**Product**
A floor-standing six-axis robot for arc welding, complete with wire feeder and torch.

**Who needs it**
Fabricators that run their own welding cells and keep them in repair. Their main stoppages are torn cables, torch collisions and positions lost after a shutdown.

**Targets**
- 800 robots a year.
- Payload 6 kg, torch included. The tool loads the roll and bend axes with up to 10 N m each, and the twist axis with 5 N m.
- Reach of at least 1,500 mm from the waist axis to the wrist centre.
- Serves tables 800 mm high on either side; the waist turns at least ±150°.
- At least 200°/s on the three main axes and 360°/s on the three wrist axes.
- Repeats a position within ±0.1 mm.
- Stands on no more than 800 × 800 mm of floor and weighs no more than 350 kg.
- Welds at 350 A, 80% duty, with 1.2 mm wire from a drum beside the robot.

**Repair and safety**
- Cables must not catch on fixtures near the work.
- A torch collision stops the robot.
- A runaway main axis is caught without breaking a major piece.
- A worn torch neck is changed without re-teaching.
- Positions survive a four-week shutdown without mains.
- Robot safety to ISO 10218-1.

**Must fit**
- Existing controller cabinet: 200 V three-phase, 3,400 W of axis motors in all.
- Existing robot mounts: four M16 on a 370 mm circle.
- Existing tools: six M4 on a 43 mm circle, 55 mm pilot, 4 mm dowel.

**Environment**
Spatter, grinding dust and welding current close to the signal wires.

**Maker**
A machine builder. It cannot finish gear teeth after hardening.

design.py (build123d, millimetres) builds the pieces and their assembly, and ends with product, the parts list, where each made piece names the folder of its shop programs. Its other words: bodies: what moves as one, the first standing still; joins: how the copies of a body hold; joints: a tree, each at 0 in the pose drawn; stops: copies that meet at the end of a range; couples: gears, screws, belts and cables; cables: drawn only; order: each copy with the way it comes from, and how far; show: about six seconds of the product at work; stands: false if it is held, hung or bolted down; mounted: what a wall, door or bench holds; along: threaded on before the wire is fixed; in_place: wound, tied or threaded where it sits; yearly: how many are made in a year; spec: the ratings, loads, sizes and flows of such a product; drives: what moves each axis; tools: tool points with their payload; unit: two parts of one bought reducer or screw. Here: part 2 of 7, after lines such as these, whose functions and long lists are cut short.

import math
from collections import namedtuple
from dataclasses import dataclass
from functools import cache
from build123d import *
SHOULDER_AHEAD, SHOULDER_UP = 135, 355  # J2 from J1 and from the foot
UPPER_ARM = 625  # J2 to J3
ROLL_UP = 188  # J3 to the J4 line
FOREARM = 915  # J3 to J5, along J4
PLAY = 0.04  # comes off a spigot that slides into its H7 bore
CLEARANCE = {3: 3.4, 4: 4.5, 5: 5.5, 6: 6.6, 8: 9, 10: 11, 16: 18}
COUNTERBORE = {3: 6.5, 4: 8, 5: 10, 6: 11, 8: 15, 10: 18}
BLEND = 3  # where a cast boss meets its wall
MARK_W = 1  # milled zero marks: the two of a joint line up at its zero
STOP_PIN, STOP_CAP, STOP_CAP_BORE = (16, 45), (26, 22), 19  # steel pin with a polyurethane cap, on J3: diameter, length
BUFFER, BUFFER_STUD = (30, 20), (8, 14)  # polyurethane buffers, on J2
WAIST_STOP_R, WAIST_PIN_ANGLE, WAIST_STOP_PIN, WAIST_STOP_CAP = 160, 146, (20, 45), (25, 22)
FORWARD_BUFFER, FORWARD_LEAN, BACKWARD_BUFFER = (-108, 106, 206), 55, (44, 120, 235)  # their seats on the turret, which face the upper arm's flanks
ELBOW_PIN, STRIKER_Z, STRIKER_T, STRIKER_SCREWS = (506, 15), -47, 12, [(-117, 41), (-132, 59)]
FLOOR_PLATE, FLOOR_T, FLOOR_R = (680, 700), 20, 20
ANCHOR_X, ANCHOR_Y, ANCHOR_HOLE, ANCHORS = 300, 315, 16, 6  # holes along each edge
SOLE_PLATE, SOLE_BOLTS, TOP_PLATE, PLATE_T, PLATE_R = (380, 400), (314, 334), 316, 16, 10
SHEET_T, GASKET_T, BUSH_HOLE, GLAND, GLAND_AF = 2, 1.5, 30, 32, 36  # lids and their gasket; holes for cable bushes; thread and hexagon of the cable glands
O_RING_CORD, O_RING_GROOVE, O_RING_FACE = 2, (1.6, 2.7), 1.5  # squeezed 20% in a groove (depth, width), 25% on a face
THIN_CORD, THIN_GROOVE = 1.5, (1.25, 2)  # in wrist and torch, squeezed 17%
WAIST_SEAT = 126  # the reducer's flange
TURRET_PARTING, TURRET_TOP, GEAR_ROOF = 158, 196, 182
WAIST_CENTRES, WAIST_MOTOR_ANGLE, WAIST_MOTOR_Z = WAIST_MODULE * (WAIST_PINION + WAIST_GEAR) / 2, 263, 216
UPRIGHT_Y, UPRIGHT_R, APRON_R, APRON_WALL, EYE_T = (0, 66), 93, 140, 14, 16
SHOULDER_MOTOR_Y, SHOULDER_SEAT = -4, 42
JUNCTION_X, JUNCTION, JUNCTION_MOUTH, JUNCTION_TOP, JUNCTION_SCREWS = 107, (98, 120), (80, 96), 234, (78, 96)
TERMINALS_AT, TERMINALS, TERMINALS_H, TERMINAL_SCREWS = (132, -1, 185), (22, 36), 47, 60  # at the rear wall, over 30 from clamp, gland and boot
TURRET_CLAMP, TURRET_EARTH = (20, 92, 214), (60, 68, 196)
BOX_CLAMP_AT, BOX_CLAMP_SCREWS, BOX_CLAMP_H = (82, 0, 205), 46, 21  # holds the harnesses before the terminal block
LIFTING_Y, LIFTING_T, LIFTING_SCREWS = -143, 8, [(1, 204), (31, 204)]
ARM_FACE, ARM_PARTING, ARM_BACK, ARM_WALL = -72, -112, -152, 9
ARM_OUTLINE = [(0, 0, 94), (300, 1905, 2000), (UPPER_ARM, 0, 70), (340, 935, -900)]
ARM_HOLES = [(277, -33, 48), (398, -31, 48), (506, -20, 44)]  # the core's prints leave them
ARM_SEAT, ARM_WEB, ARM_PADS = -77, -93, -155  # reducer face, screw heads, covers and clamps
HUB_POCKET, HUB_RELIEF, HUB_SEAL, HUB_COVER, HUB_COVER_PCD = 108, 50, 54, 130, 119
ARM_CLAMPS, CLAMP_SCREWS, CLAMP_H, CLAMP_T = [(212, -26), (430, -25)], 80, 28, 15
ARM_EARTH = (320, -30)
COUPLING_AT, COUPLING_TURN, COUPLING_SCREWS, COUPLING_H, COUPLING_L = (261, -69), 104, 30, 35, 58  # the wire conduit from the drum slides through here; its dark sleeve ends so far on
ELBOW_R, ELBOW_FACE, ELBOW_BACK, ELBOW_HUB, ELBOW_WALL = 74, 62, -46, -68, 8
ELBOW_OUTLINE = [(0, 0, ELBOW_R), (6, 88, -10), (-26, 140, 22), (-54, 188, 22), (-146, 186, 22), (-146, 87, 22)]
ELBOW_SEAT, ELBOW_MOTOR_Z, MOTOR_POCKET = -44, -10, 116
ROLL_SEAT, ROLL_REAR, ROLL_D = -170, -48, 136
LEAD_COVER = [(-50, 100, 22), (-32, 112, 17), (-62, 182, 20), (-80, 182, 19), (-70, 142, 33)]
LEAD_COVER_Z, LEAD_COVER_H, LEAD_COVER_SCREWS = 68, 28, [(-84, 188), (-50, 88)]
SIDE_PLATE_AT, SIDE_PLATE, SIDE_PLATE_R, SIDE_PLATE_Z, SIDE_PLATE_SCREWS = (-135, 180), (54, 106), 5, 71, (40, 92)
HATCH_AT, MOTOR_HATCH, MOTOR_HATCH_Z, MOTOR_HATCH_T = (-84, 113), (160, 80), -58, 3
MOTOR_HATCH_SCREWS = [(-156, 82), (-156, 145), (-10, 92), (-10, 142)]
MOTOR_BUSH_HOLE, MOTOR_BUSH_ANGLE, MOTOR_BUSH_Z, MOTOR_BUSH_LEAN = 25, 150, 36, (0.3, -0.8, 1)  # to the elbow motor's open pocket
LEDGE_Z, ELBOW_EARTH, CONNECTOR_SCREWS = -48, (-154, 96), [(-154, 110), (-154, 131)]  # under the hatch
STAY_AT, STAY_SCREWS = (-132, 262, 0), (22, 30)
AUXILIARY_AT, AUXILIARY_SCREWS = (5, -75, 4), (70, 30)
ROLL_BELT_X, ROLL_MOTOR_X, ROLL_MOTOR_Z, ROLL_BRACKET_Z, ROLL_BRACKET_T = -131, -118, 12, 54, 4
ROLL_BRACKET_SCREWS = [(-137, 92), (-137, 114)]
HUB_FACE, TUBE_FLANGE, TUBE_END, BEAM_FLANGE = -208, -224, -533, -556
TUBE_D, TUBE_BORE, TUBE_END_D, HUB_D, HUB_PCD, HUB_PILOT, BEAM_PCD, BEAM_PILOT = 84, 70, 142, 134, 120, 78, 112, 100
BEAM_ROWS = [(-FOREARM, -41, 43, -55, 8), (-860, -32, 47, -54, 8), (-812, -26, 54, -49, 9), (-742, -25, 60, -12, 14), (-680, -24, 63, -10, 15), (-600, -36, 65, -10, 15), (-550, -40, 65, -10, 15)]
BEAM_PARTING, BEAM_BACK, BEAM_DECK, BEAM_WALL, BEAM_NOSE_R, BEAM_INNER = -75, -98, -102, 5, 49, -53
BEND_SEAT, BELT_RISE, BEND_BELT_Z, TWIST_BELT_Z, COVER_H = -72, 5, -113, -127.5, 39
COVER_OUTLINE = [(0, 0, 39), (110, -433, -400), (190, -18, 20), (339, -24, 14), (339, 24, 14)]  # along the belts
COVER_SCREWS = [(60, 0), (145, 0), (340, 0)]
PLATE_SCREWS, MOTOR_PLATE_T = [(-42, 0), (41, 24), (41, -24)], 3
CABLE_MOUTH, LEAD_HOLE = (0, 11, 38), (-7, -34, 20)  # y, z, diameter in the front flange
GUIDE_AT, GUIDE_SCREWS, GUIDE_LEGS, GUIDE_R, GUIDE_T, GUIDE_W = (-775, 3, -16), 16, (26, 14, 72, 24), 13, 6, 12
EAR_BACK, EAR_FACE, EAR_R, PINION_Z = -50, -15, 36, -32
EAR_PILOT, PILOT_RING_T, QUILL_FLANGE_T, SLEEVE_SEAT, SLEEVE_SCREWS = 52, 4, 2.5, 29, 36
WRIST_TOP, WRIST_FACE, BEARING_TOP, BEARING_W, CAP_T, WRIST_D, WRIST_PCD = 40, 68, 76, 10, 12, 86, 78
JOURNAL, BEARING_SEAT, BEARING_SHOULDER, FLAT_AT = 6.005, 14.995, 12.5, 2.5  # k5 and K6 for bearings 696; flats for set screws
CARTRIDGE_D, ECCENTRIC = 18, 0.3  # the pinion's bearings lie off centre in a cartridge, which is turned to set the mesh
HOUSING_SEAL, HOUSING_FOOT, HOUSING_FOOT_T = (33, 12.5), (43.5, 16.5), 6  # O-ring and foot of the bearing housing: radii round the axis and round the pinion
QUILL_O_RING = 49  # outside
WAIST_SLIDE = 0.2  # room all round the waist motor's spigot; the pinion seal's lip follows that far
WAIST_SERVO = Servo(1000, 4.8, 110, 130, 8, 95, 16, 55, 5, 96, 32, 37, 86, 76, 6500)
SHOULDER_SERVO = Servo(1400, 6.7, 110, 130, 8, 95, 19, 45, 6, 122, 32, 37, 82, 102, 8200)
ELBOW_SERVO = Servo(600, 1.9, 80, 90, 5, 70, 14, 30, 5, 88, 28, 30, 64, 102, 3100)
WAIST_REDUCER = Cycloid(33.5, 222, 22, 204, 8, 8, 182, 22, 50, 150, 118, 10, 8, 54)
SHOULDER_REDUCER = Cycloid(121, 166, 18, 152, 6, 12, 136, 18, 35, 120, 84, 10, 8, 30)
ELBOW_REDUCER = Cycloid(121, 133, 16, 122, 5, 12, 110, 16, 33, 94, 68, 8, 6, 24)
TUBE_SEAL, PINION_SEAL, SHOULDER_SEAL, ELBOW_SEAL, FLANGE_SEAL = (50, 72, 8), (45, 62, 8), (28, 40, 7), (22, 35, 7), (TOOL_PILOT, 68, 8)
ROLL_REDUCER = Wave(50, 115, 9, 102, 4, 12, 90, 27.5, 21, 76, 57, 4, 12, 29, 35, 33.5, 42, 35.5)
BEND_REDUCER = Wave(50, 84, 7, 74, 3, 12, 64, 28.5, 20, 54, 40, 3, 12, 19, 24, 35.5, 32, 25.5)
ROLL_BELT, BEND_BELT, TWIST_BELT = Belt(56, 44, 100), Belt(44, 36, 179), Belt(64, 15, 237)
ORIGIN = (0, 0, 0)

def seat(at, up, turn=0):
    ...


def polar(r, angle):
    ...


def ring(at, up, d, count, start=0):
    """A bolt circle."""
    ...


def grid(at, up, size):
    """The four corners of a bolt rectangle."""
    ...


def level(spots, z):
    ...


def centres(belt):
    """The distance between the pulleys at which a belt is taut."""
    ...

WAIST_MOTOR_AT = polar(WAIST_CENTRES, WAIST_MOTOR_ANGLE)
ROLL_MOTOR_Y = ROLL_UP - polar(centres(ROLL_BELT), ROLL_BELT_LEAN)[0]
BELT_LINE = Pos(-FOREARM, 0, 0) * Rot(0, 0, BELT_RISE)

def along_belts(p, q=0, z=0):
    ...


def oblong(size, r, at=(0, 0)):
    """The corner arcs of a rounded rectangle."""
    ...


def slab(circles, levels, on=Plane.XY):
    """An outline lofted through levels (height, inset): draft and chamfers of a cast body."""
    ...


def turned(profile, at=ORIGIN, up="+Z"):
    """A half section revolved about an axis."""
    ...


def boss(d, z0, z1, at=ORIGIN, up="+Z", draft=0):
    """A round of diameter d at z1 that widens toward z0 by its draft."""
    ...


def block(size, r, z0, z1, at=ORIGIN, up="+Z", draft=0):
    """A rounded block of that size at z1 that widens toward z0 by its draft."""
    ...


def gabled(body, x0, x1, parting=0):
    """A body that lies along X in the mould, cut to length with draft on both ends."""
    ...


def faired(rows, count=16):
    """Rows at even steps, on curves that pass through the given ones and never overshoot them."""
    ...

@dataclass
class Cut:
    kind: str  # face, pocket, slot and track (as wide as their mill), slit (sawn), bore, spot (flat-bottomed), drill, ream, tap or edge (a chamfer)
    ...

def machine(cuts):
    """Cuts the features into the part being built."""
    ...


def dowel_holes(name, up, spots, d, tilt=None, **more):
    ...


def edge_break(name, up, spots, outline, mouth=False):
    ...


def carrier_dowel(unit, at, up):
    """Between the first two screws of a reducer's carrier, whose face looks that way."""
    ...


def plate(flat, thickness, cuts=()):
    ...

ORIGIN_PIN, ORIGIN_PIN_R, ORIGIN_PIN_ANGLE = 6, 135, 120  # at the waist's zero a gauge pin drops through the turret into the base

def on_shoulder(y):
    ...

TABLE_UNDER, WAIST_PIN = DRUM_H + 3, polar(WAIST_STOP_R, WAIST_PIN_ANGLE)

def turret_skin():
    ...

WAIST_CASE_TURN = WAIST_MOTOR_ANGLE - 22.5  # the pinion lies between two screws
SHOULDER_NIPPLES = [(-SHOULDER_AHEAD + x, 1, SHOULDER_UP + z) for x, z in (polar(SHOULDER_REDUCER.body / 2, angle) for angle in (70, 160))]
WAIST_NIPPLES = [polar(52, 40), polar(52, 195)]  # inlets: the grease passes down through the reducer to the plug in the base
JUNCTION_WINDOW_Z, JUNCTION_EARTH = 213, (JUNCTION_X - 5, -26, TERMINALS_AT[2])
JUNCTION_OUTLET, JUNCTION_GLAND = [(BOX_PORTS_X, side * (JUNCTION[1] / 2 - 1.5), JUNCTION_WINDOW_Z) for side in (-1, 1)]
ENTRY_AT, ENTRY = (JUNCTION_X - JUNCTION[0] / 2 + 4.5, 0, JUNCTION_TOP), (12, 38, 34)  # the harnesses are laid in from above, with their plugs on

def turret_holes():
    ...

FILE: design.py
def turret_cuts():
    waist, shoulder, motor = WAIST_REDUCER, SHOULDER_REDUCER, (*WAIST_MOTOR_AT, WAIST_MOTOR_Z)
    return [
        Cut("bore", "face of the skirt", "-Z", [(0, 0, WAIST_SEAT)], 230, over=3, cored=170),
        Cut("bore", "waist reducer seat", "-Z", [(0, 0, WAIST_SEAT)], waist.body, waist.back + 1, cored=128, fit=True),
        Cut("bore", "gear room", "-Z", [(0, 0, WAIST_SEAT + waist.back)], 140, GEAR_ROOF - 4 - WAIST_SEAT - waist.back, cored=126),
        Cut("bore", "gear room roof", "-Z", [(0, 0, GEAR_ROOF)], 140, over=4),
        Cut("bore", "seat of the tube seal", "-Z", [(0, 0, GEAR_ROOF)], *TUBE_SEAL[1:], fit=True),
        Cut("bore", "cable bore", "-Z", [(0, 0, GEAR_ROOF + 8)], 52, 7),
        Cut("tap", "waist grease nipples", "-Z", level(WAIST_NIPPLES, GEAR_ROOF), 6, TURRET_TOP - 2 - GEAR_ROOF, through=True),
        Cut("tap", "waist case screws", "-Z", ring((0, 0, WAIST_SEAT), "-Z", waist.pcd, waist.count, -WAIST_CASE_TURN), waist.screw, 16),
        Cut("ream", "stop pin", "-Z", [(*WAIST_PIN, TABLE_UNDER)], WAIST_STOP_PIN[0] - 0.04, WAIST_STOP_PIN[1] - STOP_CAP_BORE),
        Cut("ream", "origin pin hole", "-Z", [(*polar(ORIGIN_PIN_R, ORIGIN_PIN_ANGLE), TABLE_UNDER)], ORIGIN_PIN, 26, through=True),
        Cut("pocket", "waist motor face", "+Z", [(motor[0], motor[1] - 4, motor[2])], (124, 126), over=4, r=11),
        Cut("bore", "room for the waist motor's spigot", "+Z", [motor], WAIST_SERVO.spigot + 2 * WAIST_SLIDE, 4),
        Cut("bore", "seat of the pinion seal", "+Z", [(*WAIST_MOTOR_AT, WAIST_MOTOR_Z - 4)], PINION_SEAL[1], 10, fit=True),
        Cut("bore", "pinion room", "+Z", [(*WAIST_MOTOR_AT, WAIST_MOTOR_Z - 14)], PINION_SEAL[0] + 1, 55),
        Cut("tap", "waist motor screws", "+Z", ring(motor, "+Z", WAIST_SERVO.pcd, 4, 45), WAIST_SERVO.screw, 16),
        Cut("face", "junction box rim", "+Z", [(JUNCTION_X, 0, JUNCTION_TOP)], (JUNCTION[0] + 4, JUNCTION[1] + 4), over=3),
        Cut("tap", "lid screws", "+Z", grid((JUNCTION_X, 0, JUNCTION_TOP), "+Z", JUNCTION_SCREWS), 4, 8),
        Cut("pocket", "harness entry", "+Z", [ENTRY_AT], (ENTRY[0] + 11, ENTRY[1]), ENTRY[2], r=5.5),
        Cut("pocket", "floor of the junction box", "+Z", [Vector(TERMINALS_AT) - Vector(13, 0, 0)], (50, TERMINAL_SCREWS + 16), over=2, r=11),
        Cut("pocket", "harness clamp pad", "+Z", [BOX_CLAMP_AT], (CLAMP_T + 5, BOX_CLAMP_SCREWS + 20), over=2, r=7),
        Cut("tap", "harness clamp screws", "+Z", ring(BOX_CLAMP_AT, "+Z", BOX_CLAMP_SCREWS, 2, 90), 5, 11),
        Cut("spot", "face for the bonding lead", "+Z", [TURRET_EARTH], 20, over=2),
        Cut("tap", "earth screws", "+Z", [JUNCTION_EARTH, TURRET_EARTH], 5, 10),
        Cut("bore", "seat of the buffer", "+Z", [BACKWARD_BUFFER], BUFFER[0] + 6, over=3),
        Cut("tap", "buffer", "+Z", [BACKWARD_BUFFER], BUFFER_STUD[0], BUFFER_STUD[1] + 2),
        Cut("slot", "zero mark of the shoulder", "+Z", [(-SHOULDER_AHEAD, UPRIGHT_Y[1] / 2, SHOULDER_UP + UPRIGHT_R + 26)], (MARK_W, 18), 1.5),
        Cut("pocket", "clamp pad", "+Z", [TURRET_CLAMP], (CLAMP_SCREWS + 22, 22), over=3, r=7),
        Cut("tap", "clamp screws", "+Z", ring(TURRET_CLAMP, "+Z", CLAMP_SCREWS, 2), 5, 14),
        Cut("tap", "terminal block screws", "+Z", ring(TERMINALS_AT, "+Z", TERMINAL_SCREWS, 2, 90), 5, 10),
        Cut("bore", "room for the shoulder flange", "+Y", [on_shoulder(UPRIGHT_Y[1])], shoulder.flange + 2, UPRIGHT_Y[1] - SHOULDER_SEAT, cored=124),
        Cut("bore", "shoulder reducer seat", "+Y", [on_shoulder(SHOULDER_SEAT)], shoulder.body, shoulder.back + 2, fit=True),
        Cut("tap", "shoulder case screws", "+Y", ring(on_shoulder(SHOULDER_SEAT), "+Y", shoulder.pcd, shoulder.count), shoulder.screw, 14),
        Cut("spot", "face for the gland", "+Y", [JUNCTION_GLAND], GLAND_AF + 8, over=4),
        Cut("tap", "gland of the arm harness", "+Y", [JUNCTION_GLAND], GLAND, 12.5, through=True),
        Cut("pocket", "shoulder motor face", "-Y", [on_shoulder(SHOULDER_MOTOR_Y)], (120, 120), over=3, r=11),
        Cut("bore", "shoulder motor pilot", "-Y", [on_shoulder(SHOULDER_MOTOR_Y)], SHOULDER_SERVO.spigot, 4, fit=True),
        Cut("spot", "input gear bore", "-Y", [on_shoulder(SHOULDER_MOTOR_Y + 4)], 32, 24),
        Cut("bore", "seat of the input seal", "-Y", [on_shoulder(SHOULDER_MOTOR_Y + 4)], SHOULDER_SEAL[1], 11, cored=32, fit=True),
        Cut("tap", "shoulder motor screws", "-Y", ring(on_shoulder(SHOULDER_MOTOR_Y), "-Y", SHOULDER_SERVO.pcd, 4, 45), SHOULDER_SERVO.screw, 16),
        Cut("spot", "nipple faces", "-Y", SHOULDER_NIPPLES, 11, over=6),
        Cut("drill", "grease ways", "-Y", SHOULDER_NIPPLES, 5, 24),
        Cut("tap", "grease nipples", "-Y", SHOULDER_NIPPLES, 6, 8),
        Cut("pocket", "notch in the rim", "-Y", [(-SHOULDER_AHEAD - UPRIGHT_R + 2, UPRIGHT_Y[0], SHOULDER_UP)], (28, 28), 10, r=4.5),
        Cut("face", "lifting bracket face", "-Y", [(WAIST_MOTOR_AT[0], LIFTING_Y, 186)], (122, 70), over=4),
        Cut("tap", "lifting bracket screws", "-Y", [(x, LIFTING_Y, z) for x, z in LIFTING_SCREWS], 6, 10),
        Cut("spot", "motor lead outlet", "-Y", [JUNCTION_OUTLET], BUSH_HOLE, 16, over=4),
        Cut("spot", "face for its bush", "-Y", [JUNCTION_OUTLET], BUSH_HOLE + 4, over=4),
    ]


def make_turret():
    with BuildPart() as turret:
        add(turret_skin())
        machine(turret_cuts() + turret_holes())
    return turret.part


# ======== Upper arm; like all the cast links above it, it is A356 in the T6 temper

ARM_HUBS = [(0, 0), (UPPER_ARM, 0)]
STOP_BOSS, STOP_BOSS_D, STOP_TOP, TRANSPORT_BOSS, MARK_HOLES = (169, -7), 27, ARM_FACE + 26, (206, -76), [(111, 26), (111, -26), (-25, 98), (-46, 90)]
STOP_BORE, TRANSPORT_HOLE = 14, 17
MARK_PAD_Z = ARM_FACE + 4
MARK_EAR = [(-16, 74, 8), (-25, 100, 8), (-48, 91, 8), (-40, 66, 8)]
PIN_PILLAR = 36  # from wall to wall under the stop pin
HUB_RIM, CLAMP_PAD, COUPLING_PAD, PAD_R = HUB_COVER + 2, (22, CLAMP_SCREWS + 16), (COUPLING_SCREWS + 16, 22), 6  # on the far side


@cache
def upper_arm_skin():
    with BuildPart() as skin:
        add(slab(ARM_OUTLINE, [(ARM_BACK, 16), (ARM_BACK + 5, 6), (ARM_BACK + 16, 0.8), (ARM_PARTING, 0), (ARM_FACE - 15, 0.8), (ARM_FACE - 2, 8.5), (ARM_FACE, 12)]))
        for x, y in ARM_HUBS:
            add(boss(HUB_RIM, ARM_PARTING, ARM_PADS - 3, (x, y, 0), draft=2))
            fillet(skin.edges(Select.NEW), BLEND)
        for x, y in ARM_CLAMPS:
            add(block(CLAMP_PAD, PAD_R, ARM_BACK + 6, ARM_PADS - 3, (x, y, 0), draft=5))
        add(block(COUPLING_PAD, PAD_R, ARM_BACK + 6, ARM_PADS - 3, (*COUPLING_AT, 0), draft=5))
        add(boss(16, ARM_BACK + 6, ARM_PADS - 3, (*ARM_EARTH, 0), draft=5))
        add(boss(STOP_BOSS_D, ARM_FACE - 4, STOP_TOP + 2, (*STOP_BOSS, 0), draft=3))  # stands out on the turret's side
        fillet(skin.edges(Select.NEW), BLEND)
        for x, y, d in ((*TRANSPORT_BOSS, 26), (*ELBOW_PIN, 24), (110, -57, 20), (131, -78, 20), (495, -70, 20), (529, -67, 22)):
            add(boss(d, ARM_PARTING, ARM_FACE + 2, (x, y, 0), draft=2))
        add(slab([(111, -26, 8), (20, 0, 102), (111, 26, 8), (20, 0, -86)], [(ARM_FACE - 3, -0.5), (MARK_PAD_Z, 0)]))  # pad for the zero mark
        add(slab(MARK_EAR, [(ARM_PARTING, -1), (ARM_FACE, 0)]))  # ear for the second mark
        for x, y in ARM_HUBS:
            add(boss(HUB_RELIEF, ARM_SEAT - 6, ARM_FACE + 3, (x, y, 0), draft=-10), mode=Mode.SUBTRACT)
    return skin.part


@cache
def upper_arm_room():
    inside = [ARM_OUTLINE[0], (300, 1405, 1500), (545, -15, 64), ARM_OUTLINE[3]]
    with BuildPart() as room:
        add(slab(inside, [(ARM_BACK + ARM_WALL, 20), (ARM_BACK + 20, ARM_WALL + 1), (ARM_FACE - 20, ARM_WALL + 1), (ARM_FACE - ARM_WALL, 18)]))
        for x, y in ARM_HUBS:
            add(boss(HUB_RIM, ARM_BACK, ARM_FACE, (x, y, 0)), mode=Mode.SUBTRACT)
        add(boss(32, ARM_FACE - 32, ARM_FACE, (*TRANSPORT_BOSS, 0)), mode=Mode.SUBTRACT)
        add(boss(PIN_PILLAR, ARM_BACK, ARM_FACE, (*ELBOW_PIN, 0)), mode=Mode.SUBTRACT)
        for x, y, d in ARM_HOLES:
            add(boss(d - 2, ARM_FACE - 12, ARM_FACE + 28, (x, y, 0), draft=2))
        for x, y in ARM_HUBS:
            add(turned([(0, ARM_WEB - 2), (HUB_POCKET - 2, ARM_WEB - 2, 1), (HUB_POCKET, ARM_PADS - 3), (HUB_POCKET - 2, ARM_PADS - 28), (0, ARM_PADS - 28)], (x, y, 0)))
    return room.part


SHOULDER_BOLTS = ring((0, 0, ARM_WEB), "-Z", SHOULDER_REDUCER.hub_pcd, SHOULDER_REDUCER.hub_count)
ELBOW_BOLTS = ring((UPPER_ARM, 0, ARM_WEB), "-Z", ELBOW_REDUCER.hub_pcd, ELBOW_REDUCER.hub_count)
ARM_DOWELS = [carrier_dowel(unit, (*hub, ARM_SEAT), "-Z") for unit, hub in zip((SHOULDER_REDUCER, ELBOW_REDUCER), ARM_HUBS)]


def hub_cover_screws(z):
    return [spot for x, y in ARM_HUBS for spot in ring((x, y, z), "-Z", HUB_COVER_PCD, 4, 45)]


def clamp_screws(z):
    return [(x, y + side * CLAMP_SCREWS / 2, z) for x, y in ARM_CLAMPS for side in (-1, 1)]


def upper_arm_holes():
    return [Cut("tap", "grease outlet of the shoulder, inlet of the elbow", "-Z", level(ARM_HUBS, ARM_WEB - 2), 6, 12, through=True)]


def upper_arm_cuts():
    return [
        Cut("face", "cover rims", "-Z", level(ARM_HUBS, ARM_PADS), (HUB_COVER + 6, HUB_COVER + 6), over=3),
        Cut("face", "clamp pads", "-Z", level(ARM_CLAMPS, ARM_PADS), (28, CLAMP_SCREWS + 24), over=3),
        Cut("face", "pads for conduit coupling and bonding lead", "-Z", level([COUPLING_AT, ARM_EARTH], ARM_PADS), (COUPLING_SCREWS + 20, 26), over=3),
        Cut("tap", "coupling and earth screws", "-Z", [*ring((*COUPLING_AT, ARM_PADS), "-Z", COUPLING_SCREWS, 2, COUPLING_TURN + 90), (*ARM_EARTH, ARM_PADS)], 5, 13, through=True),
        Cut("bore", "screw faces", "-Z", SHOULDER_BOLTS + ELBOW_BOLTS, 21, over=4),
        Cut("drill", "shoulder screws", "-Z", SHOULDER_BOLTS, CLEARANCE[10], 21, through=True),
        Cut("drill", "elbow screws", "-Z", ELBOW_BOLTS, CLEARANCE[8], 21, through=True),
        Cut("tap", "cover screws", "-Z", hub_cover_screws(ARM_PADS), 4, 10),
        Cut("tap", "clamp screws", "-Z", clamp_screws(ARM_PADS), 5, 12, through=True),
        Cut("bore", "top of the stop", "+Z", [(*STOP_BOSS, STOP_TOP)], 36, over=3),
        Cut("bore", "face of the shoulder hub", "+Z", [(0, 0, ARM_FACE)], 150, over=3, cored=HUB_RELIEF - 6),
        Cut("bore", "pilot of the shoulder reducer", "+Z", [(0, 0, ARM_FACE)], SHOULDER_REDUCER.hub, ARM_FACE - ARM_SEAT, cored=HUB_RELIEF - 6, fit=True),
        Cut("bore", "pilot of the elbow reducer", "+Z", [(UPPER_ARM, 0, ARM_FACE)], ELBOW_REDUCER.hub, ARM_FACE - ARM_SEAT, cored=HUB_RELIEF - 6, fit=True),
        Cut("bore", "seats of the O-rings", "+Z", level(ARM_HUBS, ARM_SEAT), HUB_SEAL, O_RING_FACE, cored=HUB_RELIEF - 6),
        Cut("bore", "bore of the stop", "+Z", [(*STOP_BOSS, STOP_TOP)], STOP_BORE, 20),
        Cut("bore", "transport lock hole", "+Z", [(*TRANSPORT_BOSS, ARM_FACE + 2)], TRANSPORT_HOLE, 24),
        dowel_holes("carrier dowels", "+Z", ARM_DOWELS, 8),
        Cut("ream", "stop pin", "+Z", [(*ELBOW_PIN, ARM_FACE + 2)], STOP_PIN[0] - 0.02, STOP_PIN[1] - STOP_CAP_BORE),
        Cut("slot", "zero marks", "+Z", [(115, 0, MARK_PAD_Z), (UPPER_ARM - ELBOW_R - 6, 0, ARM_FACE)], (14, MARK_W), 1),
        Cut("tap", "zero mark holes", "+Z", level(MARK_HOLES[:2], MARK_PAD_Z) + level(MARK_HOLES[2:], ARM_FACE) + [(110, -57, ARM_FACE + 2)], 4, 6),
    ]


def upper_arm_edges():
    return [
        edge_break("cover rims", "-Z", level(ARM_HUBS, ARM_PADS), [(0, 0, HUB_RIM / 2)]),
        edge_break("clamp pads", "-Z", level(ARM_CLAMPS, ARM_PADS), oblong(CLAMP_PAD, PAD_R)),
        edge_break("coupling's pad", "-Z", [(*COUPLING_AT, ARM_PADS)], oblong(COUPLING_PAD, PAD_R)),
        edge_break("stop", "+Z", [(*STOP_BOSS, STOP_TOP)], [(0, 0, STOP_BOSS_D / 2)]),
        edge_break("stop's bore", "+Z", [(*STOP_BOSS, STOP_TOP)], [(0, 0, STOP_BORE / 2)], mouth=True),
        edge_break("transport lock hole", "+Z", [(*TRANSPORT_BOSS, ARM_FACE + 2)], [(0, 0, TRANSPORT_HOLE / 2)], mouth=True),
    ]


def make_upper_arm():
    with BuildPart() as arm:
        add(upper_arm_skin())
        add(upper_arm_room(), mode=Mode.SUBTRACT)
        machine(upper_arm_holes() + upper_arm_cuts())
        machine(upper_arm_edges())
    return arm.part


# ======== Elbow housing


def on_roll(x):
    return (x, ROLL_UP, 0)


ELBOW_LUG, ELBOW_LUG_Z = (-131, 24), (-16, 30)


@cache
def elbow_skin():
    with BuildPart() as skin:
        add(slab(ELBOW_OUTLINE, [(ELBOW_BACK, 6), (ELBOW_BACK + 6, 1), (0, 0), (ELBOW_FACE - 16, 1), (ELBOW_FACE - 3, 7), (ELBOW_FACE, 12)]))
        add(turned([(0, ELBOW_HUB), (2 * ELBOW_R - 4, ELBOW_HUB, 2), (2 * ELBOW_R - 3, ELBOW_BACK + 7), (0, ELBOW_BACK + 7)]))
        add(gabled(turned([(0, ROLL_SEAT - 5), (ROLL_D, ROLL_SEAT - 5), (ROLL_D, -104, 4), (112, -96), (99, ROLL_REAR + 5, 8), (0, ROLL_REAR + 5)], on_roll(0), "+X"), ROLL_SEAT - 2, ROLL_REAR + 2))  # roll barrel
        add(block(SIDE_PLATE, SIDE_PLATE_R, 0, SIDE_PLATE_Z + 2, (*SIDE_PLATE_AT, 0), draft=1.5))
        add(slab(LEAD_COVER, [(0, -3), (LEAD_COVER_Z + 2, -1)]))
        add(block(MOTOR_HATCH, 8, 0, MOTOR_HATCH_Z - 3, (*HATCH_AT, 0), draft=1.2))
        add(slab(oblong((58, 30), 4, (STAY_AT[0], STAY_AT[1] - 12)), [(-22, 0.6), (0, 0), (22, 0.6)]))  # pad for the stay
        add(slab(oblong((92, 36), 6, (AUXILIARY_AT[0], AUXILIARY_AT[1] + 15)), [(-22, 0.6), (0, 0), (30, 0.8)]))  # auxiliary face
        fillet(skin.edges(Select.NEW), BLEND)
        add(turned([(0, ELBOW_LUG_Z[0]), (22, ELBOW_LUG_Z[0], 3), (24, 0), (22, ELBOW_LUG_Z[1], 5), (0, ELBOW_LUG_Z[1])], (*ELBOW_LUG, 0)))
        add(slab([(*screw, 11) for screw in STRIKER_SCREWS], [(ELBOW_BACK + 8, -0.5), (STRIKER_Z - 2, 0)]))  # pad for the striker
        add(block((34, 20), 4, 0, MOTOR_HATCH_Z + 1, (-22, 68, 0), draft=1.2))  # web between hub and hatch rim
        add(turned([(0, ELBOW_HUB), (ELBOW_REDUCER.flange - 3, ELBOW_HUB), (ELBOW_REDUCER.flange - 5, ELBOW_SEAT - 3, 2), (ELBOW_REDUCER.body - 5, ELBOW_SEAT - 3), (ELBOW_REDUCER.body - 7, ELBOW_SEAT + 15, 3), (0, ELBOW_SEAT + 15)]), mode=Mode.SUBTRACT)
        add(slab([(62, -80, 8), (110, -80, 8), (110, 84, 8), (2.5, 84, 8), (2.5, 30, 8)], [(22, 0), (ELBOW_FACE + 10, -2)]), mode=Mode.SUBTRACT)  # the pocket's wall is low at the rear
    return skin.part

@cache
def elbow_room():
    """Room for the roll motor, its belt and the cables"""
    inside = [(-39, -34, 22), (-26, 0, 22), *ELBOW_OUTLINE[2:4], (-146, 176, 22), ELBOW_OUTLINE[5]]
    with BuildPart() as room:
        add(slab(inside, [(ELBOW_BACK + ELBOW_WALL, 13), (ELBOW_BACK + 12, ELBOW_WALL + 1), (ELBOW_FACE - 19, ELBOW_WALL + 1), (ROLL_BRACKET_Z - 2, 15)]))
        add(turned([(0, -154), (ROLL_D - 18, -154, 4), (ROLL_D - 18, -112, 4), (96, -103), (86, ROLL_REAR - 12, 4), (0, ROLL_REAR - 12)], on_roll(0), "+X"))
        add(block((90, 130), 6, 0, ROLL_REAR - 12, (0, ROLL_UP + 12, 0), "+X"), mode=Mode.SUBTRACT)  # wall that carries the liner
        add(boss(MOTOR_POCKET + 20, ELBOW_SEAT + 16, ELBOW_FACE), mode=Mode.SUBTRACT)
        add(boss(2 * ELBOW_R - 6, ELBOW_HUB, ELBOW_SEAT + 16), mode=Mode.SUBTRACT)
        add(boss(ROLL_D - 12, ROLL_SEAT, -155, on_roll(0), "+X"), mode=Mode.SUBTRACT)
        add(slab([(*screw, 9) for screw in STRIKER_SCREWS], [(ELBOW_BACK, -1), (STRIKER_Z + 22, 0)]), mode=Mode.SUBTRACT)
        add(turned([(0, ROLL_SEAT - 36), (ROLL_REDUCER.body - 6, ROLL_SEAT - 34), (ROLL_REDUCER.body - 6, -150), (0, -150)], on_roll(0), "+X"))
        add(block((131, 68), 5, ELBOW_BACK + 14, MOTOR_HATCH_Z - 25, (HATCH_AT[0] + 2, HATCH_AT[1] + 1, 0), draft=1.2))  # the motor goes in here
        add(slab([(-48, 116, 12), (-38, 118, 11), (-70, 166, 10), (-74, 142, 16)], [(30, -1), (LEAD_COVER_Z + 22, 1)]))  # reach to the motor's plug
        add(turned([(0, ELBOW_MOTOR_Z + 3), (MOTOR_POCKET, ELBOW_MOTOR_Z + 3, 2), (MOTOR_POCKET + 4, ELBOW_FACE), (MOTOR_POCKET + 2, ELBOW_FACE + 28), (0, ELBOW_FACE + 28)]))
    return room.part


ELBOW_OUTLETS = [(-6, 96, -21), (-6, 131, -21)]
POWER_SCREWS = 56
TOOLING_HOLES = [(-120, 83), (-109, 91), (-97, 56), (-86, 64)]  # plugged
FIXTURE_HOLES = [(-60, 102), (-38, 100)]  # under the lead cover
FACE_SCREW = (-64, -6, ELBOW_FACE)  # clear of the motor's pocket
ELBOW_VENT, LINER_SEAT = (47.5, 0, ELBOW_MOTOR_Z), 28.2
MOTOR_BUSH_SEAT = Rot(0, 0, MOTOR_BUSH_ANGLE) * seat((MOTOR_POCKET / 2 + 1, 0, MOTOR_BUSH_Z), "-X")


def elbow_holes():
    return [Cut("tap", "tooling holes", "+Z", level(TOOLING_HOLES, ELBOW_FACE), 6, ELBOW_FACE - ROLL_BRACKET_Z + 2, through=True), Cut("tap", "screw for a cable tie", "+Z", [FACE_SCREW], 4, 9.5),
            Cut("drill", "fixture holes", "+Z", level(FIXTURE_HOLES, LEAD_COVER_Z + 2), 5, 20, through=True),
            Cut("drill", "way to the elbow motor", "+Z", [ORIGIN], MOTOR_BUSH_HOLE, 10, over=2, through=True, tilt=MOTOR_BUSH_SEAT)]


def elbow_cuts():
    elbow, roll, motor = ELBOW_REDUCER, ROLL_REDUCER, (0, 0, ELBOW_MOTOR_Z)
    return [
        Cut("bore", "room for the elbow flange", "-Z", [(0, 0, ELBOW_HUB)], elbow.flange + 2, ELBOW_SEAT - ELBOW_HUB, cored=100),
        Cut("bore", "elbow reducer seat", "-Z", [(0, 0, ELBOW_SEAT)], elbow.body, elbow.back + 2, fit=True),
        Cut("tap", "elbow case screws", "-Z", ring((0, 0, ELBOW_SEAT), "-Z", elbow.pcd, elbow.count), elbow.screw, 11),
        Cut("pocket", "hatch rim", "-Z", [(*HATCH_AT, MOTOR_HATCH_Z)], (MOTOR_HATCH[0] + 3, MOTOR_HATCH[1] + 3), over=11, r=9),
        Cut("pocket", "face for the motor bracket", "-Z", [(-126, ROLL_MOTOR_Y, ROLL_BRACKET_Z)], (42, 66), over=3, r=10.5),  # the bracket slides 2 each way
        Cut("tap", "hatch screws", "-Z", level(MOTOR_HATCH_SCREWS, MOTOR_HATCH_Z), 4, 10),
        Cut("pocket", "ledge for the connector block", "-Z", [(-150, HATCH_AT[1] + 1, LEDGE_Z)], (20, 48), over=LEDGE_Z - MOTOR_HATCH_Z, r=4.5),
        Cut("tap", "connector block screws", "-Z", level(CONNECTOR_SCREWS, LEDGE_Z), 4, 9.5),
        Cut("tap", "earth screw", "-Z", [(*ELBOW_EARTH, LEDGE_Z)], 5, 9.5),
        Cut("pocket", "striker pad", "-Z", [(-124, 49, STRIKER_Z)], (46, 46), over=2, r=9),
        Cut("tap", "striker screws", "-Z", level(STRIKER_SCREWS, STRIKER_Z), 8, 15),
        Cut("slot", "zero mark of the elbow", "-Z", [(0, 4 - ELBOW_R, ELBOW_HUB)], (MARK_W, 8), 2.5),
        Cut("bore", "elbow motor face", "+Z", [motor], MOTOR_POCKET - 6, over=4),
        Cut("bore", "elbow motor pilot", "+Z", [motor], ELBOW_SERVO.spigot, 4, fit=True),
        Cut("spot", "input gear bore", "+Z", [(0, 0, ELBOW_MOTOR_Z - 4)], 26, 14),
        Cut("bore", "seat of the input seal", "+Z", [(0, 0, ELBOW_MOTOR_Z - 4)], ELBOW_SEAL[1], 9, cored=26, fit=True),
        Cut("tap", "elbow motor screws", "+Z", ring(motor, "+Z", ELBOW_SERVO.pcd, 4, 45), ELBOW_SERVO.screw, 10),
        Cut("tap", "grease outlet", "+Z", [ELBOW_VENT], 6, ELBOW_MOTOR_Z - ELBOW_SEAT - elbow.back - 2, through=True),
        Cut("pocket", "side plate face", "+Z", [(*SIDE_PLATE_AT, SIDE_PLATE_Z)], (SIDE_PLATE[0] + 6, SIDE_PLATE[1] + 6), over=3, r=9),
        Cut("pocket", "belt window", "+Z", [(SIDE_PLATE_AT[0], SIDE_PLATE_AT[1] + 4, SIDE_PLATE_Z)], (28, 60), 24, r=7),
        Cut("tap", "side plate screws", "+Z", grid((*SIDE_PLATE_AT, SIDE_PLATE_Z), "+Z", SIDE_PLATE_SCREWS), 4, 10),
        Cut("pocket", "lead cover face", "+Z", [(-58, 140, LEAD_COVER_Z)], (95, 134), over=3, r=11),
        Cut("tap", "lead cover screws", "+Z", level(LEAD_COVER_SCREWS, LEAD_COVER_Z), 4, 10),
        Cut("spot", "bracket screw faces", "+Z", level(ROLL_BRACKET_SCREWS, ELBOW_FACE - 1), 13, over=2),
        Cut("pocket", "slots to tension the belt", "+Z", level(ROLL_BRACKET_SCREWS, ELBOW_FACE - 1), (CLEARANCE[4], 8), 8, r=2.2),
        Cut("face", "roll reducer face", "-X", [on_roll(ROLL_SEAT)], (ROLL_D + 4, ROLL_D + 4), over=4),
        Cut("bore", "roll reducer seat", "-X", [on_roll(ROLL_SEAT)], roll.body, 17, cored=roll.body - 8, fit=True),
        Cut("tap", "roll case screws", "-X", ring(on_roll(ROLL_SEAT), "-X", roll.pcd, roll.count), roll.screw, 16, through=True),
        Cut("slot", "zero mark of the roll", "-X", [(ROLL_SEAT, ROLL_UP + ROLL_D / 2 - 2, 0)], (7, MARK_W), 2),
        Cut("pocket", "rear face of the barrel", "+X", [(ROLL_REAR, ROLL_UP + 14, 0)], (76, 82), over=36, r=11),
        Cut("bore", "seat of the liner", "+X", [on_roll(ROLL_REAR)], LINER_SEAT, 16, fit=True),
        Cut("tap", "power junction screws", "+X", ring(on_roll(ROLL_REAR), "+X", POWER_SCREWS, 2, 90), 5, 12, through=True),
        Cut("spot", "cable outlets", "+X", ELBOW_OUTLETS, BUSH_HOLE, 12, over=10),
        Cut("spot", "faces for their bushes", "+X", ELBOW_OUTLETS, BUSH_HOLE + 4, over=10),
        Cut("face", "stay pad", "+Y", [STAY_AT], (62, 48), over=4),
        Cut("tap", "stay screws", "+Y", grid((STAY_AT[0] + 10, STAY_AT[1], 0), "+Y", STAY_SCREWS), 5, 9),
        Cut("face", "auxiliary face", "-Y", [AUXILIARY_AT], (96, 56), over=4),
        Cut("tap", "auxiliary holes", "-Y", grid(AUXILIARY_AT, "-Y", AUXILIARY_SCREWS), 8, 16),
    ]


def elbow_edges():
    return [
        edge_break("elbow flange's room", "-Z", [(0, 0, ELBOW_HUB)], [(0, 0, ELBOW_REDUCER.flange / 2 + 1)], mouth=True),
        edge_break("side plate face", "+Z", [(*SIDE_PLATE_AT, SIDE_PLATE_Z)], oblong(SIDE_PLATE, SIDE_PLATE_R)),
        edge_break("roll reducer face", "-X", [on_roll(ROLL_SEAT)], [(0, 0, ROLL_D / 2)]),
    ]


def make_elbow_housing():
    with BuildPart() as housing:
        add(elbow_skin())
        add(elbow_room(), mode=Mode.SUBTRACT)
        machine(elbow_holes() + elbow_cuts())
        machine(elbow_edges())
    return housing.part


@cache
def lead_cover_skin():
    with BuildPart() as skin:
        add(slab(LEAD_COVER, [(-2, 0), (8, 0.5), (10, 3.5), (LEAD_COVER_H - 7, 5), (LEAD_COVER_H - 2, 7.5), (LEAD_COVER_H, 12)]))
        for x, y in LEAD_COVER_SCREWS:
            add(boss(12, -2, LEAD_COVER_H - 4, (x, y, 0), draft=1.5))
    return skin.part


@cache
def lead_cover_room():
    with BuildPart() as room:
        add(slab(LEAD_COVER, [(-16, 7.6), (-2, 7), (LEAD_COVER_H - 9, 9.5), (LEAD_COVER_H - 5, 14)]))
        for x, y in LEAD_COVER_SCREWS:
            add(block((80, 40), 4, -16, LEAD_COVER_H, (x, y + math.copysign(13, y - 140), 0), draft=-1.5), mode=Mode.SUBTRACT)  # solid ends for the screws
    return room.part


def lead_cover_cuts():
    return [
        Cut("face", "rim", "-Z", [(-58, 140, 0)], (95, 130), over=2),
        Cut("drill", "screw holes", "-Z", level(LEAD_COVER_SCREWS, 0), CLEARANCE[4], 12),
        Cut("spot", "counterbores", "+Z", level(LEAD_COVER_SCREWS, 8), COUNTERBORE[4], over=LEAD_COVER_H - 8),
    ]


def make_lead_cover():
    with BuildPart() as cover:
        add(lead_cover_skin())
        add(lead_cover_room(), mode=Mode.SUBTRACT)
        machine(lead_cover_cuts())
    return cover.part


# ======== Forearm


@cache
def forearm_tube_skin():
    with BuildPart() as skin:
        add(gabled(turned([(0, HUB_FACE + 5), (HUB_D, HUB_FACE + 5), (HUB_D - 1, TUBE_FLANGE, 3), (TUBE_D + 16, TUBE_FLANGE - 2), (TUBE_D + 4, TUBE_FLANGE - 5), (TUBE_D, TUBE_FLANGE - 12),
                           (TUBE_D, TUBE_END + 42), (TUBE_D + 6, TUBE_END + 28), (TUBE_D + 18, TUBE_END + 15), (TUBE_END_D, TUBE_END + 13, 3), (TUBE_END_D, TUBE_END - 5), (0, TUBE_END - 5)], up="+X"), TUBE_END - 2, HUB_FACE + 2))
        with BuildSketch(Plane.YZ.offset(TUBE_END + 8)) as ridge:  # hollow ridge, which stiffens the tube
            Polygon((28, 0), (30, -33), (59, -32), (61, 0), (59, 32), (30, 33), align=None)
            fillet(ridge.vertices().filter_by(lambda v: abs(abs(v.Y) - 32) < 0.1), 14)
            fillet(ridge.vertices().filter_by(lambda v: abs(abs(v.Y) - 33) < 0.1), 2)
        extrude(amount=TUBE_FLANGE - TUBE_END - 2)
    return skin.part


@cache
def forearm_tube_room():
    with BuildPart() as room:
        add(turned([(0, HUB_FACE + 42), (TUBE_BORE, HUB_FACE + 40), (TUBE_BORE, TUBE_END + 40), (BEAM_PILOT - 8, TUBE_END + 8), (BEAM_PILOT - 8, TUBE_END - 40), (0, TUBE_END - 42)], up="+X"))
        add(block((36, 46), 8, TUBE_END + 24, TUBE_FLANGE - 10, (0, 35, 0), "+X"))
    return room.part


HUB_ANGLES = (45, 90, 135, 225, 270, 315)  # from the ridge
TUBE_BOLTS = [(HUB_FACE - 9, *polar(HUB_PCD / 2, angle)) for angle in HUB_ANGLES]
BEAM_BOLTS = ring((TUBE_END, 0, 0), "+X", BEAM_PCD, 8, 22.5)  # four go in from the front; behind the beam, two from the rear
REAR_BOLT_X = TUBE_END + 12
HUB_DOWEL, BEAM_DOWEL = polar(HUB_PCD / 2, 180), polar(BEAM_PCD / 2, 180)
FOREARM_EARTH = (TUBE_END + 3, 30, -22)


def forearm_tube_cuts():
    return [
        Cut("face", "front flange", "-X", [(TUBE_END, 0, 0)], (146, 146), over=4),
        Cut("bore", "pilot of the front forearm", "-X", [(TUBE_END, 0, 0)], BEAM_PILOT, 4, cored=BEAM_PILOT - 10, fit=True),
        Cut("tap", "front screws", "-X", BEAM_BOLTS[:4], 6, 18),
        dowel_holes("front dowel", "-X", [(TUBE_END, *BEAM_DOWEL)], 6),
        Cut("drill", "rear screws", "-X", BEAM_BOLTS[5:7], CLEARANCE[6], 16, through=True),
        Cut("face", "rear flange", "+X", [(HUB_FACE, 0, 0)], (HUB_D + 4, HUB_D + 4), over=4),
        Cut("bore", "pilot of the hub", "+X", [(HUB_FACE, 0, 0)], HUB_PILOT, 4, cored=TUBE_BORE - 2, fit=True),
        Cut("drill", "hub screws", "+X", [(HUB_FACE, y, z) for _, y, z in TUBE_BOLTS], CLEARANCE[6], 10, through=True),
        dowel_holes("hub dowel", "+X", [(HUB_FACE, *HUB_DOWEL)], 6),
        *[Cut("pocket", "notch for a screw head", "+Z" if z > 0 else "-Z", [(x - 8, y, z - math.copysign(7, z))], (16, 22), over=26, r=4.5) for x, y, z in TUBE_BOLTS],
        Cut("pocket", "faces for the rear screws", "-Z", [(REAR_BOLT_X + 8, y, z + 7) for _, y, z in BEAM_BOLTS[5:7]], (16, 22), over=26, r=4.5),
    ]


def forearm_tube_edges():
    return [edge_break("front flange", "-X", [(TUBE_END, 0, 0)], [(0, 0, TUBE_END_D / 2)]), edge_break("rear flange", "+X", [(HUB_FACE, 0, 0)], [(0, 0, HUB_D / 2)])]


def make_forearm_tube():
    with BuildPart() as tube:
        add(forearm_tube_skin())
        add(forearm_tube_room(), mode=Mode.SUBTRACT)
        machine(forearm_tube_cuts())
        machine(forearm_tube_edges())
    return tube.part


def beam(rows, wall=0):
    """The front forearm's beam, or the room in it, lofted through its rows."""
    with BuildPart() as body:
        for x, low, high, inner, r in faired(rows):
            low, high, inner, back = low + wall, high - wall, inner - wall, BEAM_BACK + wall
            with BuildSketch(Plane.YZ.offset(x)) as section:
                Polygon((low + 1, back), (high - 1, back), (high, BEAM_PARTING), (high - 1.5, inner), (low + 1.5, inner), (low, BEAM_PARTING), align=None)
                fillet(section.vertices().group_by(Axis.Y)[-1], r - wall)
                fillet(section.vertices().group_by(Axis.Y)[0], 7 - wall)
        loft()
    return body.part


@cache
def front_forearm_skin():
    with BuildPart() as skin:
        add(gabled(beam(BEAM_ROWS), -FOREARM - 5, BEAM_FLANGE + 3, BEAM_PARTING))
        add(turned([(0, BEAM_DECK + 1), (2 * BEAM_NOSE_R - 2, BEAM_DECK + 1, 6), (2 * BEAM_NOSE_R, BEAM_PARTING), (2 * BEAM_NOSE_R - 1, BEAM_INNER, 1.5), (0, BEAM_INNER)], (-FOREARM, 0, 0)))
        add(turned([(0, TUBE_END + 6), (134, TUBE_END + 4.5), (134, TUBE_END - 10, 1.5), (126, TUBE_END - 11), (124, BEAM_FLANGE, 2), (0, BEAM_FLANGE - 1.5)], up="+X"))
        add(slab(COVER_OUTLINE, [(BEAM_PARTING, -1), (BEAM_DECK - 2.5, 0)], Plane(BELT_LINE)))  # deck under the belt cover
        for x, y, z in ((BEAM_FLANGE + 4, -44, 12), (-764, -17, -22)):  # ledge under the torch cable
            with BuildSketch(Plane.YZ.offset(x)):
                with Locations((y, (z - 40) / 2)):
                    RectangleRounded(12, z + 40, 4)
        loft()
        add(block((GUIDE_W + 4, GUIDE_LEGS[0] + 4), 6, BEAM_INNER, GUIDE_AT[2] + 2, (*GUIDE_AT[:2], 0), draft=2))
    return skin.part


WRIST_MOTORS = [centres(BEND_BELT), centres(TWIST_BELT)]


@cache
def front_forearm_room():
    """Room for both wrist motors"""
    with BuildPart() as room:
        add(beam([*BEAM_ROWS[1:-1], (BEAM_FLANGE - 4, *BEAM_ROWS[-1][1:])], BEAM_WALL))
        for p in WRIST_MOTORS:
            add(slab(oblong((66, 62), 5, (p, 0)), [(BEAM_BACK + 8, -0.5), (BEAM_DECK - 25, 0.5)], Plane(BELT_LINE)))
            add(slab(oblong((18, 20), 4, (p + 30, 0)), [(BEAM_BACK + 8, -0.5), (BEAM_DECK - 25, 0.5)], Plane(BELT_LINE)))  # way for its power socket
        add(slab(oblong((44, 36), 8, (102, 2)), [(BEAM_BACK + 8, -0.5), (BEAM_DECK - 25, 0.5)], Plane(BELT_LINE)))
    return room.part


def motor_plate_screws(z):
    return [along_belts(motor + p, q, z) for motor in WRIST_MOTORS for p, q in PLATE_SCREWS]


def guide_screws(z):
    return [(GUIDE_AT[0], GUIDE_AT[1] + side * GUIDE_SCREWS / 2, z) for side in (-1, 1)]


def front_forearm_cuts():
    bend = BEND_REDUCER
    return [
        Cut("face", "deck", "-Z", [(-757, 15, BEAM_DECK)], (404, 116), over=3),
        Cut("tap", "motor plate screws", "-Z", motor_plate_screws(BEAM_DECK), 4, 10.5),
        Cut("tap", "cover screws", "-Z", [along_belts(p, q, BEAM_DECK) for p, q in COVER_SCREWS], 4, 10.5),
        Cut("bore", "room for the bend flange", "+Z", [(-FOREARM, 0, BEAM_INNER)], bend.flange + 2, BEAM_INNER - BEND_SEAT),
        Cut("bore", "bend reducer seat", "+Z", [(-FOREARM, 0, BEND_SEAT)], bend.body, BEND_SEAT - BEAM_DECK + 0.5, fit=True),
        Cut("tap", "bend case screws", "+Z", ring((-FOREARM, 0, BEND_SEAT), "+Z", bend.pcd, bend.count), bend.screw, 10.5),
        Cut("slot", "zero mark of the bend", "+Z", [(-FOREARM, BEAM_NOSE_R - 3, BEAM_INNER)], (MARK_W, 9), 1.5),
        Cut("pocket", "guide pad", "+Z", [GUIDE_AT], (GUIDE_W + 10, GUIDE_LEGS[0] + 10), over=4, r=7),
        Cut("tap", "guide screws", "+Z", guide_screws(GUIDE_AT[2]), 4, 8),
        Cut("face", "end of the spigot", "+X", [(TUBE_END + 3, 0, 0)], (138, 138), over=3),
        Cut("bore", "flange face and spigot", "+X", [(TUBE_END + 3, 0, 0)], 144, 3, island=BEAM_PILOT - PLAY),
        Cut("spot", "mouth for the torch cable", "+X", [(TUBE_END + 3, *CABLE_MOUTH[:2])], CABLE_MOUTH[2], 29),
        Cut("spot", "way for the motor leads", "+X", [(TUBE_END + 3, *LEAD_HOLE[:2])], LEAD_HOLE[2], 33),
        Cut("drill", "front screws", "+X", BEAM_BOLTS[:4], CLEARANCE[6], 25, through=True),
        Cut("tap", "rear screws", "+X", BEAM_BOLTS[5:7], 6, 15),
        Cut("tap", "earth screw", "+X", [FOREARM_EARTH], 5, 10),
        dowel_holes("dowel", "+X", [(TUBE_END, *BEAM_DOWEL)], 6),
        *[Cut("pocket", "face for a screw head", "+Z", [(BEAM_FLANGE - 6.5, y, z - 6.5)], (15, 26), over=71 - z, r=6.5) for _, y, z in BEAM_BOLTS[:4]],
    ]


def front_forearm_edges():
    return [edge_break("bend flange's room", "+Z", [(-FOREARM, 0, BEAM_INNER)], [(0, 0, BEND_REDUCER.flange / 2 + 1)], mouth=True),
            *[edge_break(name, "+X", [(TUBE_END + 3, y, z)], [(0, 0, d / 2)], mouth=True) for name, (y, z, d) in (("torch cable's mouth", CABLE_MOUTH), ("motor leads' way", LEAD_HOLE))]]


def make_front_forearm():
    with BuildPart() as forearm:
        add(front_forearm_skin())
        add(front_forearm_room(), mode=Mode.SUBTRACT)
        machine(front_forearm_cuts())
        machine(front_forearm_edges())
    return forearm.part


@cache
def belt_cover_skin():
    return slab(COVER_OUTLINE, [(2, -0.3), (6 - COVER_H, 0.5), (2 - COVER_H, 2), (-COVER_H, 6)])


@cache
def belt_cover_room():
    with BuildPart() as room:
        add(slab(COVER_OUTLINE, [(18, 4.3), (2, 3.7), (7 - COVER_H, 4.7), (4 - COVER_H, 7.5)]))
        for x, y in COVER_SCREWS:
            add(boss(11, 2 - COVER_H, 2, (x, y, 0), draft=1.5), mode=Mode.SUBTRACT)
    return room.part


def belt_cover_cuts():
    return [
        Cut("face", "rim", "+Z", [(157, 0, 0)], (398, 84), over=2),
        Cut("spot", "counterbores", "-Z", level(COVER_SCREWS, 7 - COVER_H), COUNTERBORE[4], over=7),
        Cut("drill", "screw holes", "-Z", level(COVER_SCREWS, 7 - COVER_H), CLEARANCE[4], COVER_H - 7, through=True),
    ]


def make_belt_cover():
    with BuildPart() as cover:
        add(belt_cover_skin())
        add(belt_cover_room(), mode=Mode.SUBTRACT)
        machine(belt_cover_cuts())
    return cover.part


# ======== Wrist body


def down(s, z=0):
    return (0, -s, z)


EAR_BOSSES = [(-29, -27), (29, -27)]
BEND_OUTPUT = BEND_SEAT + BEND_REDUCER.out
EAR_SEAT, EAR_SCREW_Z = BEND_OUTPUT + PILOT_RING_T + QUILL_FLANGE_T, EAR_FACE - 5.5
ROCKER_SCREWS, ROCKER_Z, ROCKER_FLAT = (-3.5, 3.5), 32.5, 6.5  # two set screws in a slot of the cartridge rock it, lock it and take its thrust
GREASE_PLUG, GREASE_PLUG_ANGLE = down(60, 42.7), 20  # each side of the drum's middle, between two screws of the bearing housing


@cache
def wrist_body_skin():
    with BuildPart() as skin:
        with BuildSketch(Plane.XY.offset(EAR_BACK - 5)):
            Circle(EAR_R)
            Polygon((-EAR_R - 2, -WRIST_FACE - 2), (EAR_R + 2, -WRIST_FACE - 2), polar(EAR_R, 2), polar(EAR_R, 178), align=None)
        extrude(amount=EAR_FACE - EAR_BACK + 10)
        add(slab(oblong((2 * EAR_R + 8, EAR_FACE - EAR_BACK + 2), 10, (0, (EAR_FACE + EAR_BACK - 2) / 2)), [(-EAR_R - 1, 0), (WRIST_FACE + 2, -2)], Plane.XZ), mode=Mode.INTERSECT)
        add(turned([(0, WRIST_TOP), (WRIST_D - 3, WRIST_TOP, 3), (WRIST_D, WRIST_FACE + 2), (0, WRIST_FACE + 2)], up="-Y"))
    return skin.part


def round_the_gears(radii, up):
    """An outline round the tool axis and the twist pinion, on a face that looks toward the tool (1) or away from it (-1)."""
    return [(0, 0, radii[0]), (0, up * PINION_Z, radii[1])]


def ear_screws(z):
    return [spot for spot in ring((0, 0, z), "+Z", BEND_REDUCER.hub_pcd, BEND_REDUCER.hub_count) if spot.Y > -15]


def wrist_body_holes():
    return [Cut("tap", "cartridge screws", "-Z", [(ECCENTRIC + x, -ROCKER_Z, EAR_BACK) for x in ROCKER_SCREWS], 4, 11.5, through=True),
            *[Cut("tap", "grease plug", "+Z", [GREASE_PLUG], 4, 13.5, through=True, tilt=Rot(0, side * GREASE_PLUG_ANGLE, 0)) for side in (-1, 1)]]


def wrist_body_cuts():
    return [
        Cut("face", "back of the ear", "-Z", [(0, -17, EAR_BACK)], (82, 112), over=5),
        Cut("bore", "seat of quill and pilot ring", "-Z", [(0, 0, EAR_BACK)], EAR_PILOT, EAR_SEAT - EAR_BACK, fit=True),
        Cut("pocket", "bevel gear room", "-Z", [(0, -4.5, EAR_SEAT)], (26, 29), 26.8, r=4.5),
        Cut("track", "groove for the quill's O-ring", "-Z", [(0, 0, EAR_SEAT)], *THIN_GROOVE[::-1], path=[(0, 0, (QUILL_O_RING - THIN_CORD) / 2)]),
        Cut("drill", "ear screws", "-Z", ear_screws(EAR_SEAT), CLEARANCE[3], 27, through=True),
        Cut("slot", "zero mark of the bend", "-Z", [(2 - EAR_R, 0, EAR_BACK)], (8, MARK_W), 2.5),
        Cut("face", "bearing housing face", "-Y", [down(WRIST_FACE, -3)], (WRIST_D + 4, WRIST_D + 10), over=5),
        Cut("bore", "gear room", "-Y", [down(WRIST_FACE)], 60, 20, fit=True),
        Cut("spot", "pinion room", "-Y", [(ECCENTRIC, -WRIST_FACE, PINION_Z)], CARTRIDGE_D + 2, 20),
        Cut("track", "groove for the housing's O-ring", "-Y", [down(WRIST_FACE)], *THIN_GROOVE[::-1], path=round_the_gears(HOUSING_SEAL, 1)),
        Cut("bore", "seat of the cable sleeve", "-Y", [down(WRIST_FACE - 20)], SLEEVE_SEAT, 9, fit=True),
        Cut("drill", "way for the pinion shaft", "-Y", [(ECCENTRIC, 20 - WRIST_FACE, PINION_Z)], BEARING_SHOULDER, 30, through=True),
        Cut("bore", "seat of the cartridge", "-Y", [(ECCENTRIC, 20 - WRIST_FACE, PINION_Z)], CARTRIDGE_D, 27, cored=BEARING_SHOULDER, fit=True),
        Cut("tap", "sleeve screws", "-Y", ring(down(WRIST_FACE - 20), "-Y", SLEEVE_SCREWS, 2), 3, 5),
        Cut("tap", "housing screws", "-Y", ring(down(WRIST_FACE), "-Y", WRIST_PCD, 6), 3, 8),
        Cut("spot", "counterbores", "+Z", ear_screws(EAR_SCREW_Z), 6, over=7),
        Cut("spot", "faces for a cable retainer", "+Z", level(EAR_BOSSES, EAR_FACE - 1), 11, over=4),
        Cut("tap", "holes for a cable retainer", "+Z", level(EAR_BOSSES, EAR_FACE - 1), 6, 10),
    ]


def make_wrist_body():
    with BuildPart() as body:
        add(wrist_body_skin())
        machine(wrist_body_cuts() + wrist_body_holes())
    return body.part


# ======== Pedestal

ANCHOR_HOLES = sorted({spot for k in range(ANCHORS) for side in (-1, 1) for step in [2 * k / (ANCHORS - 1) - 1] for spot in ((side * ANCHOR_X, round(step * ANCHOR_Y)), (round(step * ANCHOR_X), side * ANCHOR_Y))})
ANCHORED = [(x, y) for x, y in ANCHOR_HOLES if not (100 < abs(x) < ANCHOR_X or 100 < abs(y) < ANCHOR_Y)]
SOLE_HOLES = [(i * SOLE_BOLTS[0] / 2, j * SOLE_BOLTS[1] / 2) for i in (-1, 1) for j in (-1, 0, 1)]


def pierce(spots, d):
    """Round holes in the sketch being built."""
    with Locations(*spots):
        Circle(d / 2, mode=Mode.SUBTRACT)


def lid_flat(size, r, screws):
    with BuildSketch() as flat:
        RectangleRounded(*size, r)
        pierce(grid(ORIGIN, "+Z", screws), CLEARANCE[4])
    return flat.sketch


def floor_plate_flat():
    with BuildSketch() as flat:
        RectangleRounded(*FLOOR_PLATE, FLOOR_R)
        pierce(ANCHOR_HOLES, ANCHOR_HOLE)
    return flat.sketch


def floor_plate_cuts():
    return [Cut("tap", "pedestal screws", "+Z", level(SOLE_HOLES, FLOOR_T), 16, FLOOR_T, through=True)]


def floor_plate_edges():
    spare = level([spot for spot in ANCHOR_HOLES if spot not in ANCHORED], FLOOR_T)
    return [edge_break("top face", "+Z", [(0, 0, FLOOR_T)], oblong(FLOOR_PLATE, FLOOR_R)), edge_break("spare anchor holes", "+Z", spare, [(0, 0, ANCHOR_HOLE / 2)], mouth=True)]


def make_floor_plate():
    return plate(floor_plate_flat(), FLOOR_T, floor_plate_cuts() + floor_plate_edges())


def pedestal_sole_flat():
    with BuildSketch() as flat:
        RectangleRounded(*SOLE_PLATE, PLATE_R)
        pierce(SOLE_HOLES, CLEARANCE[16])
    return flat.sketch


def pedestal_sole_edges():
    return [edge_break("top face", "+Z", [(0, 0, PLATE_T)], oblong(SOLE_PLATE, PLATE_R))]
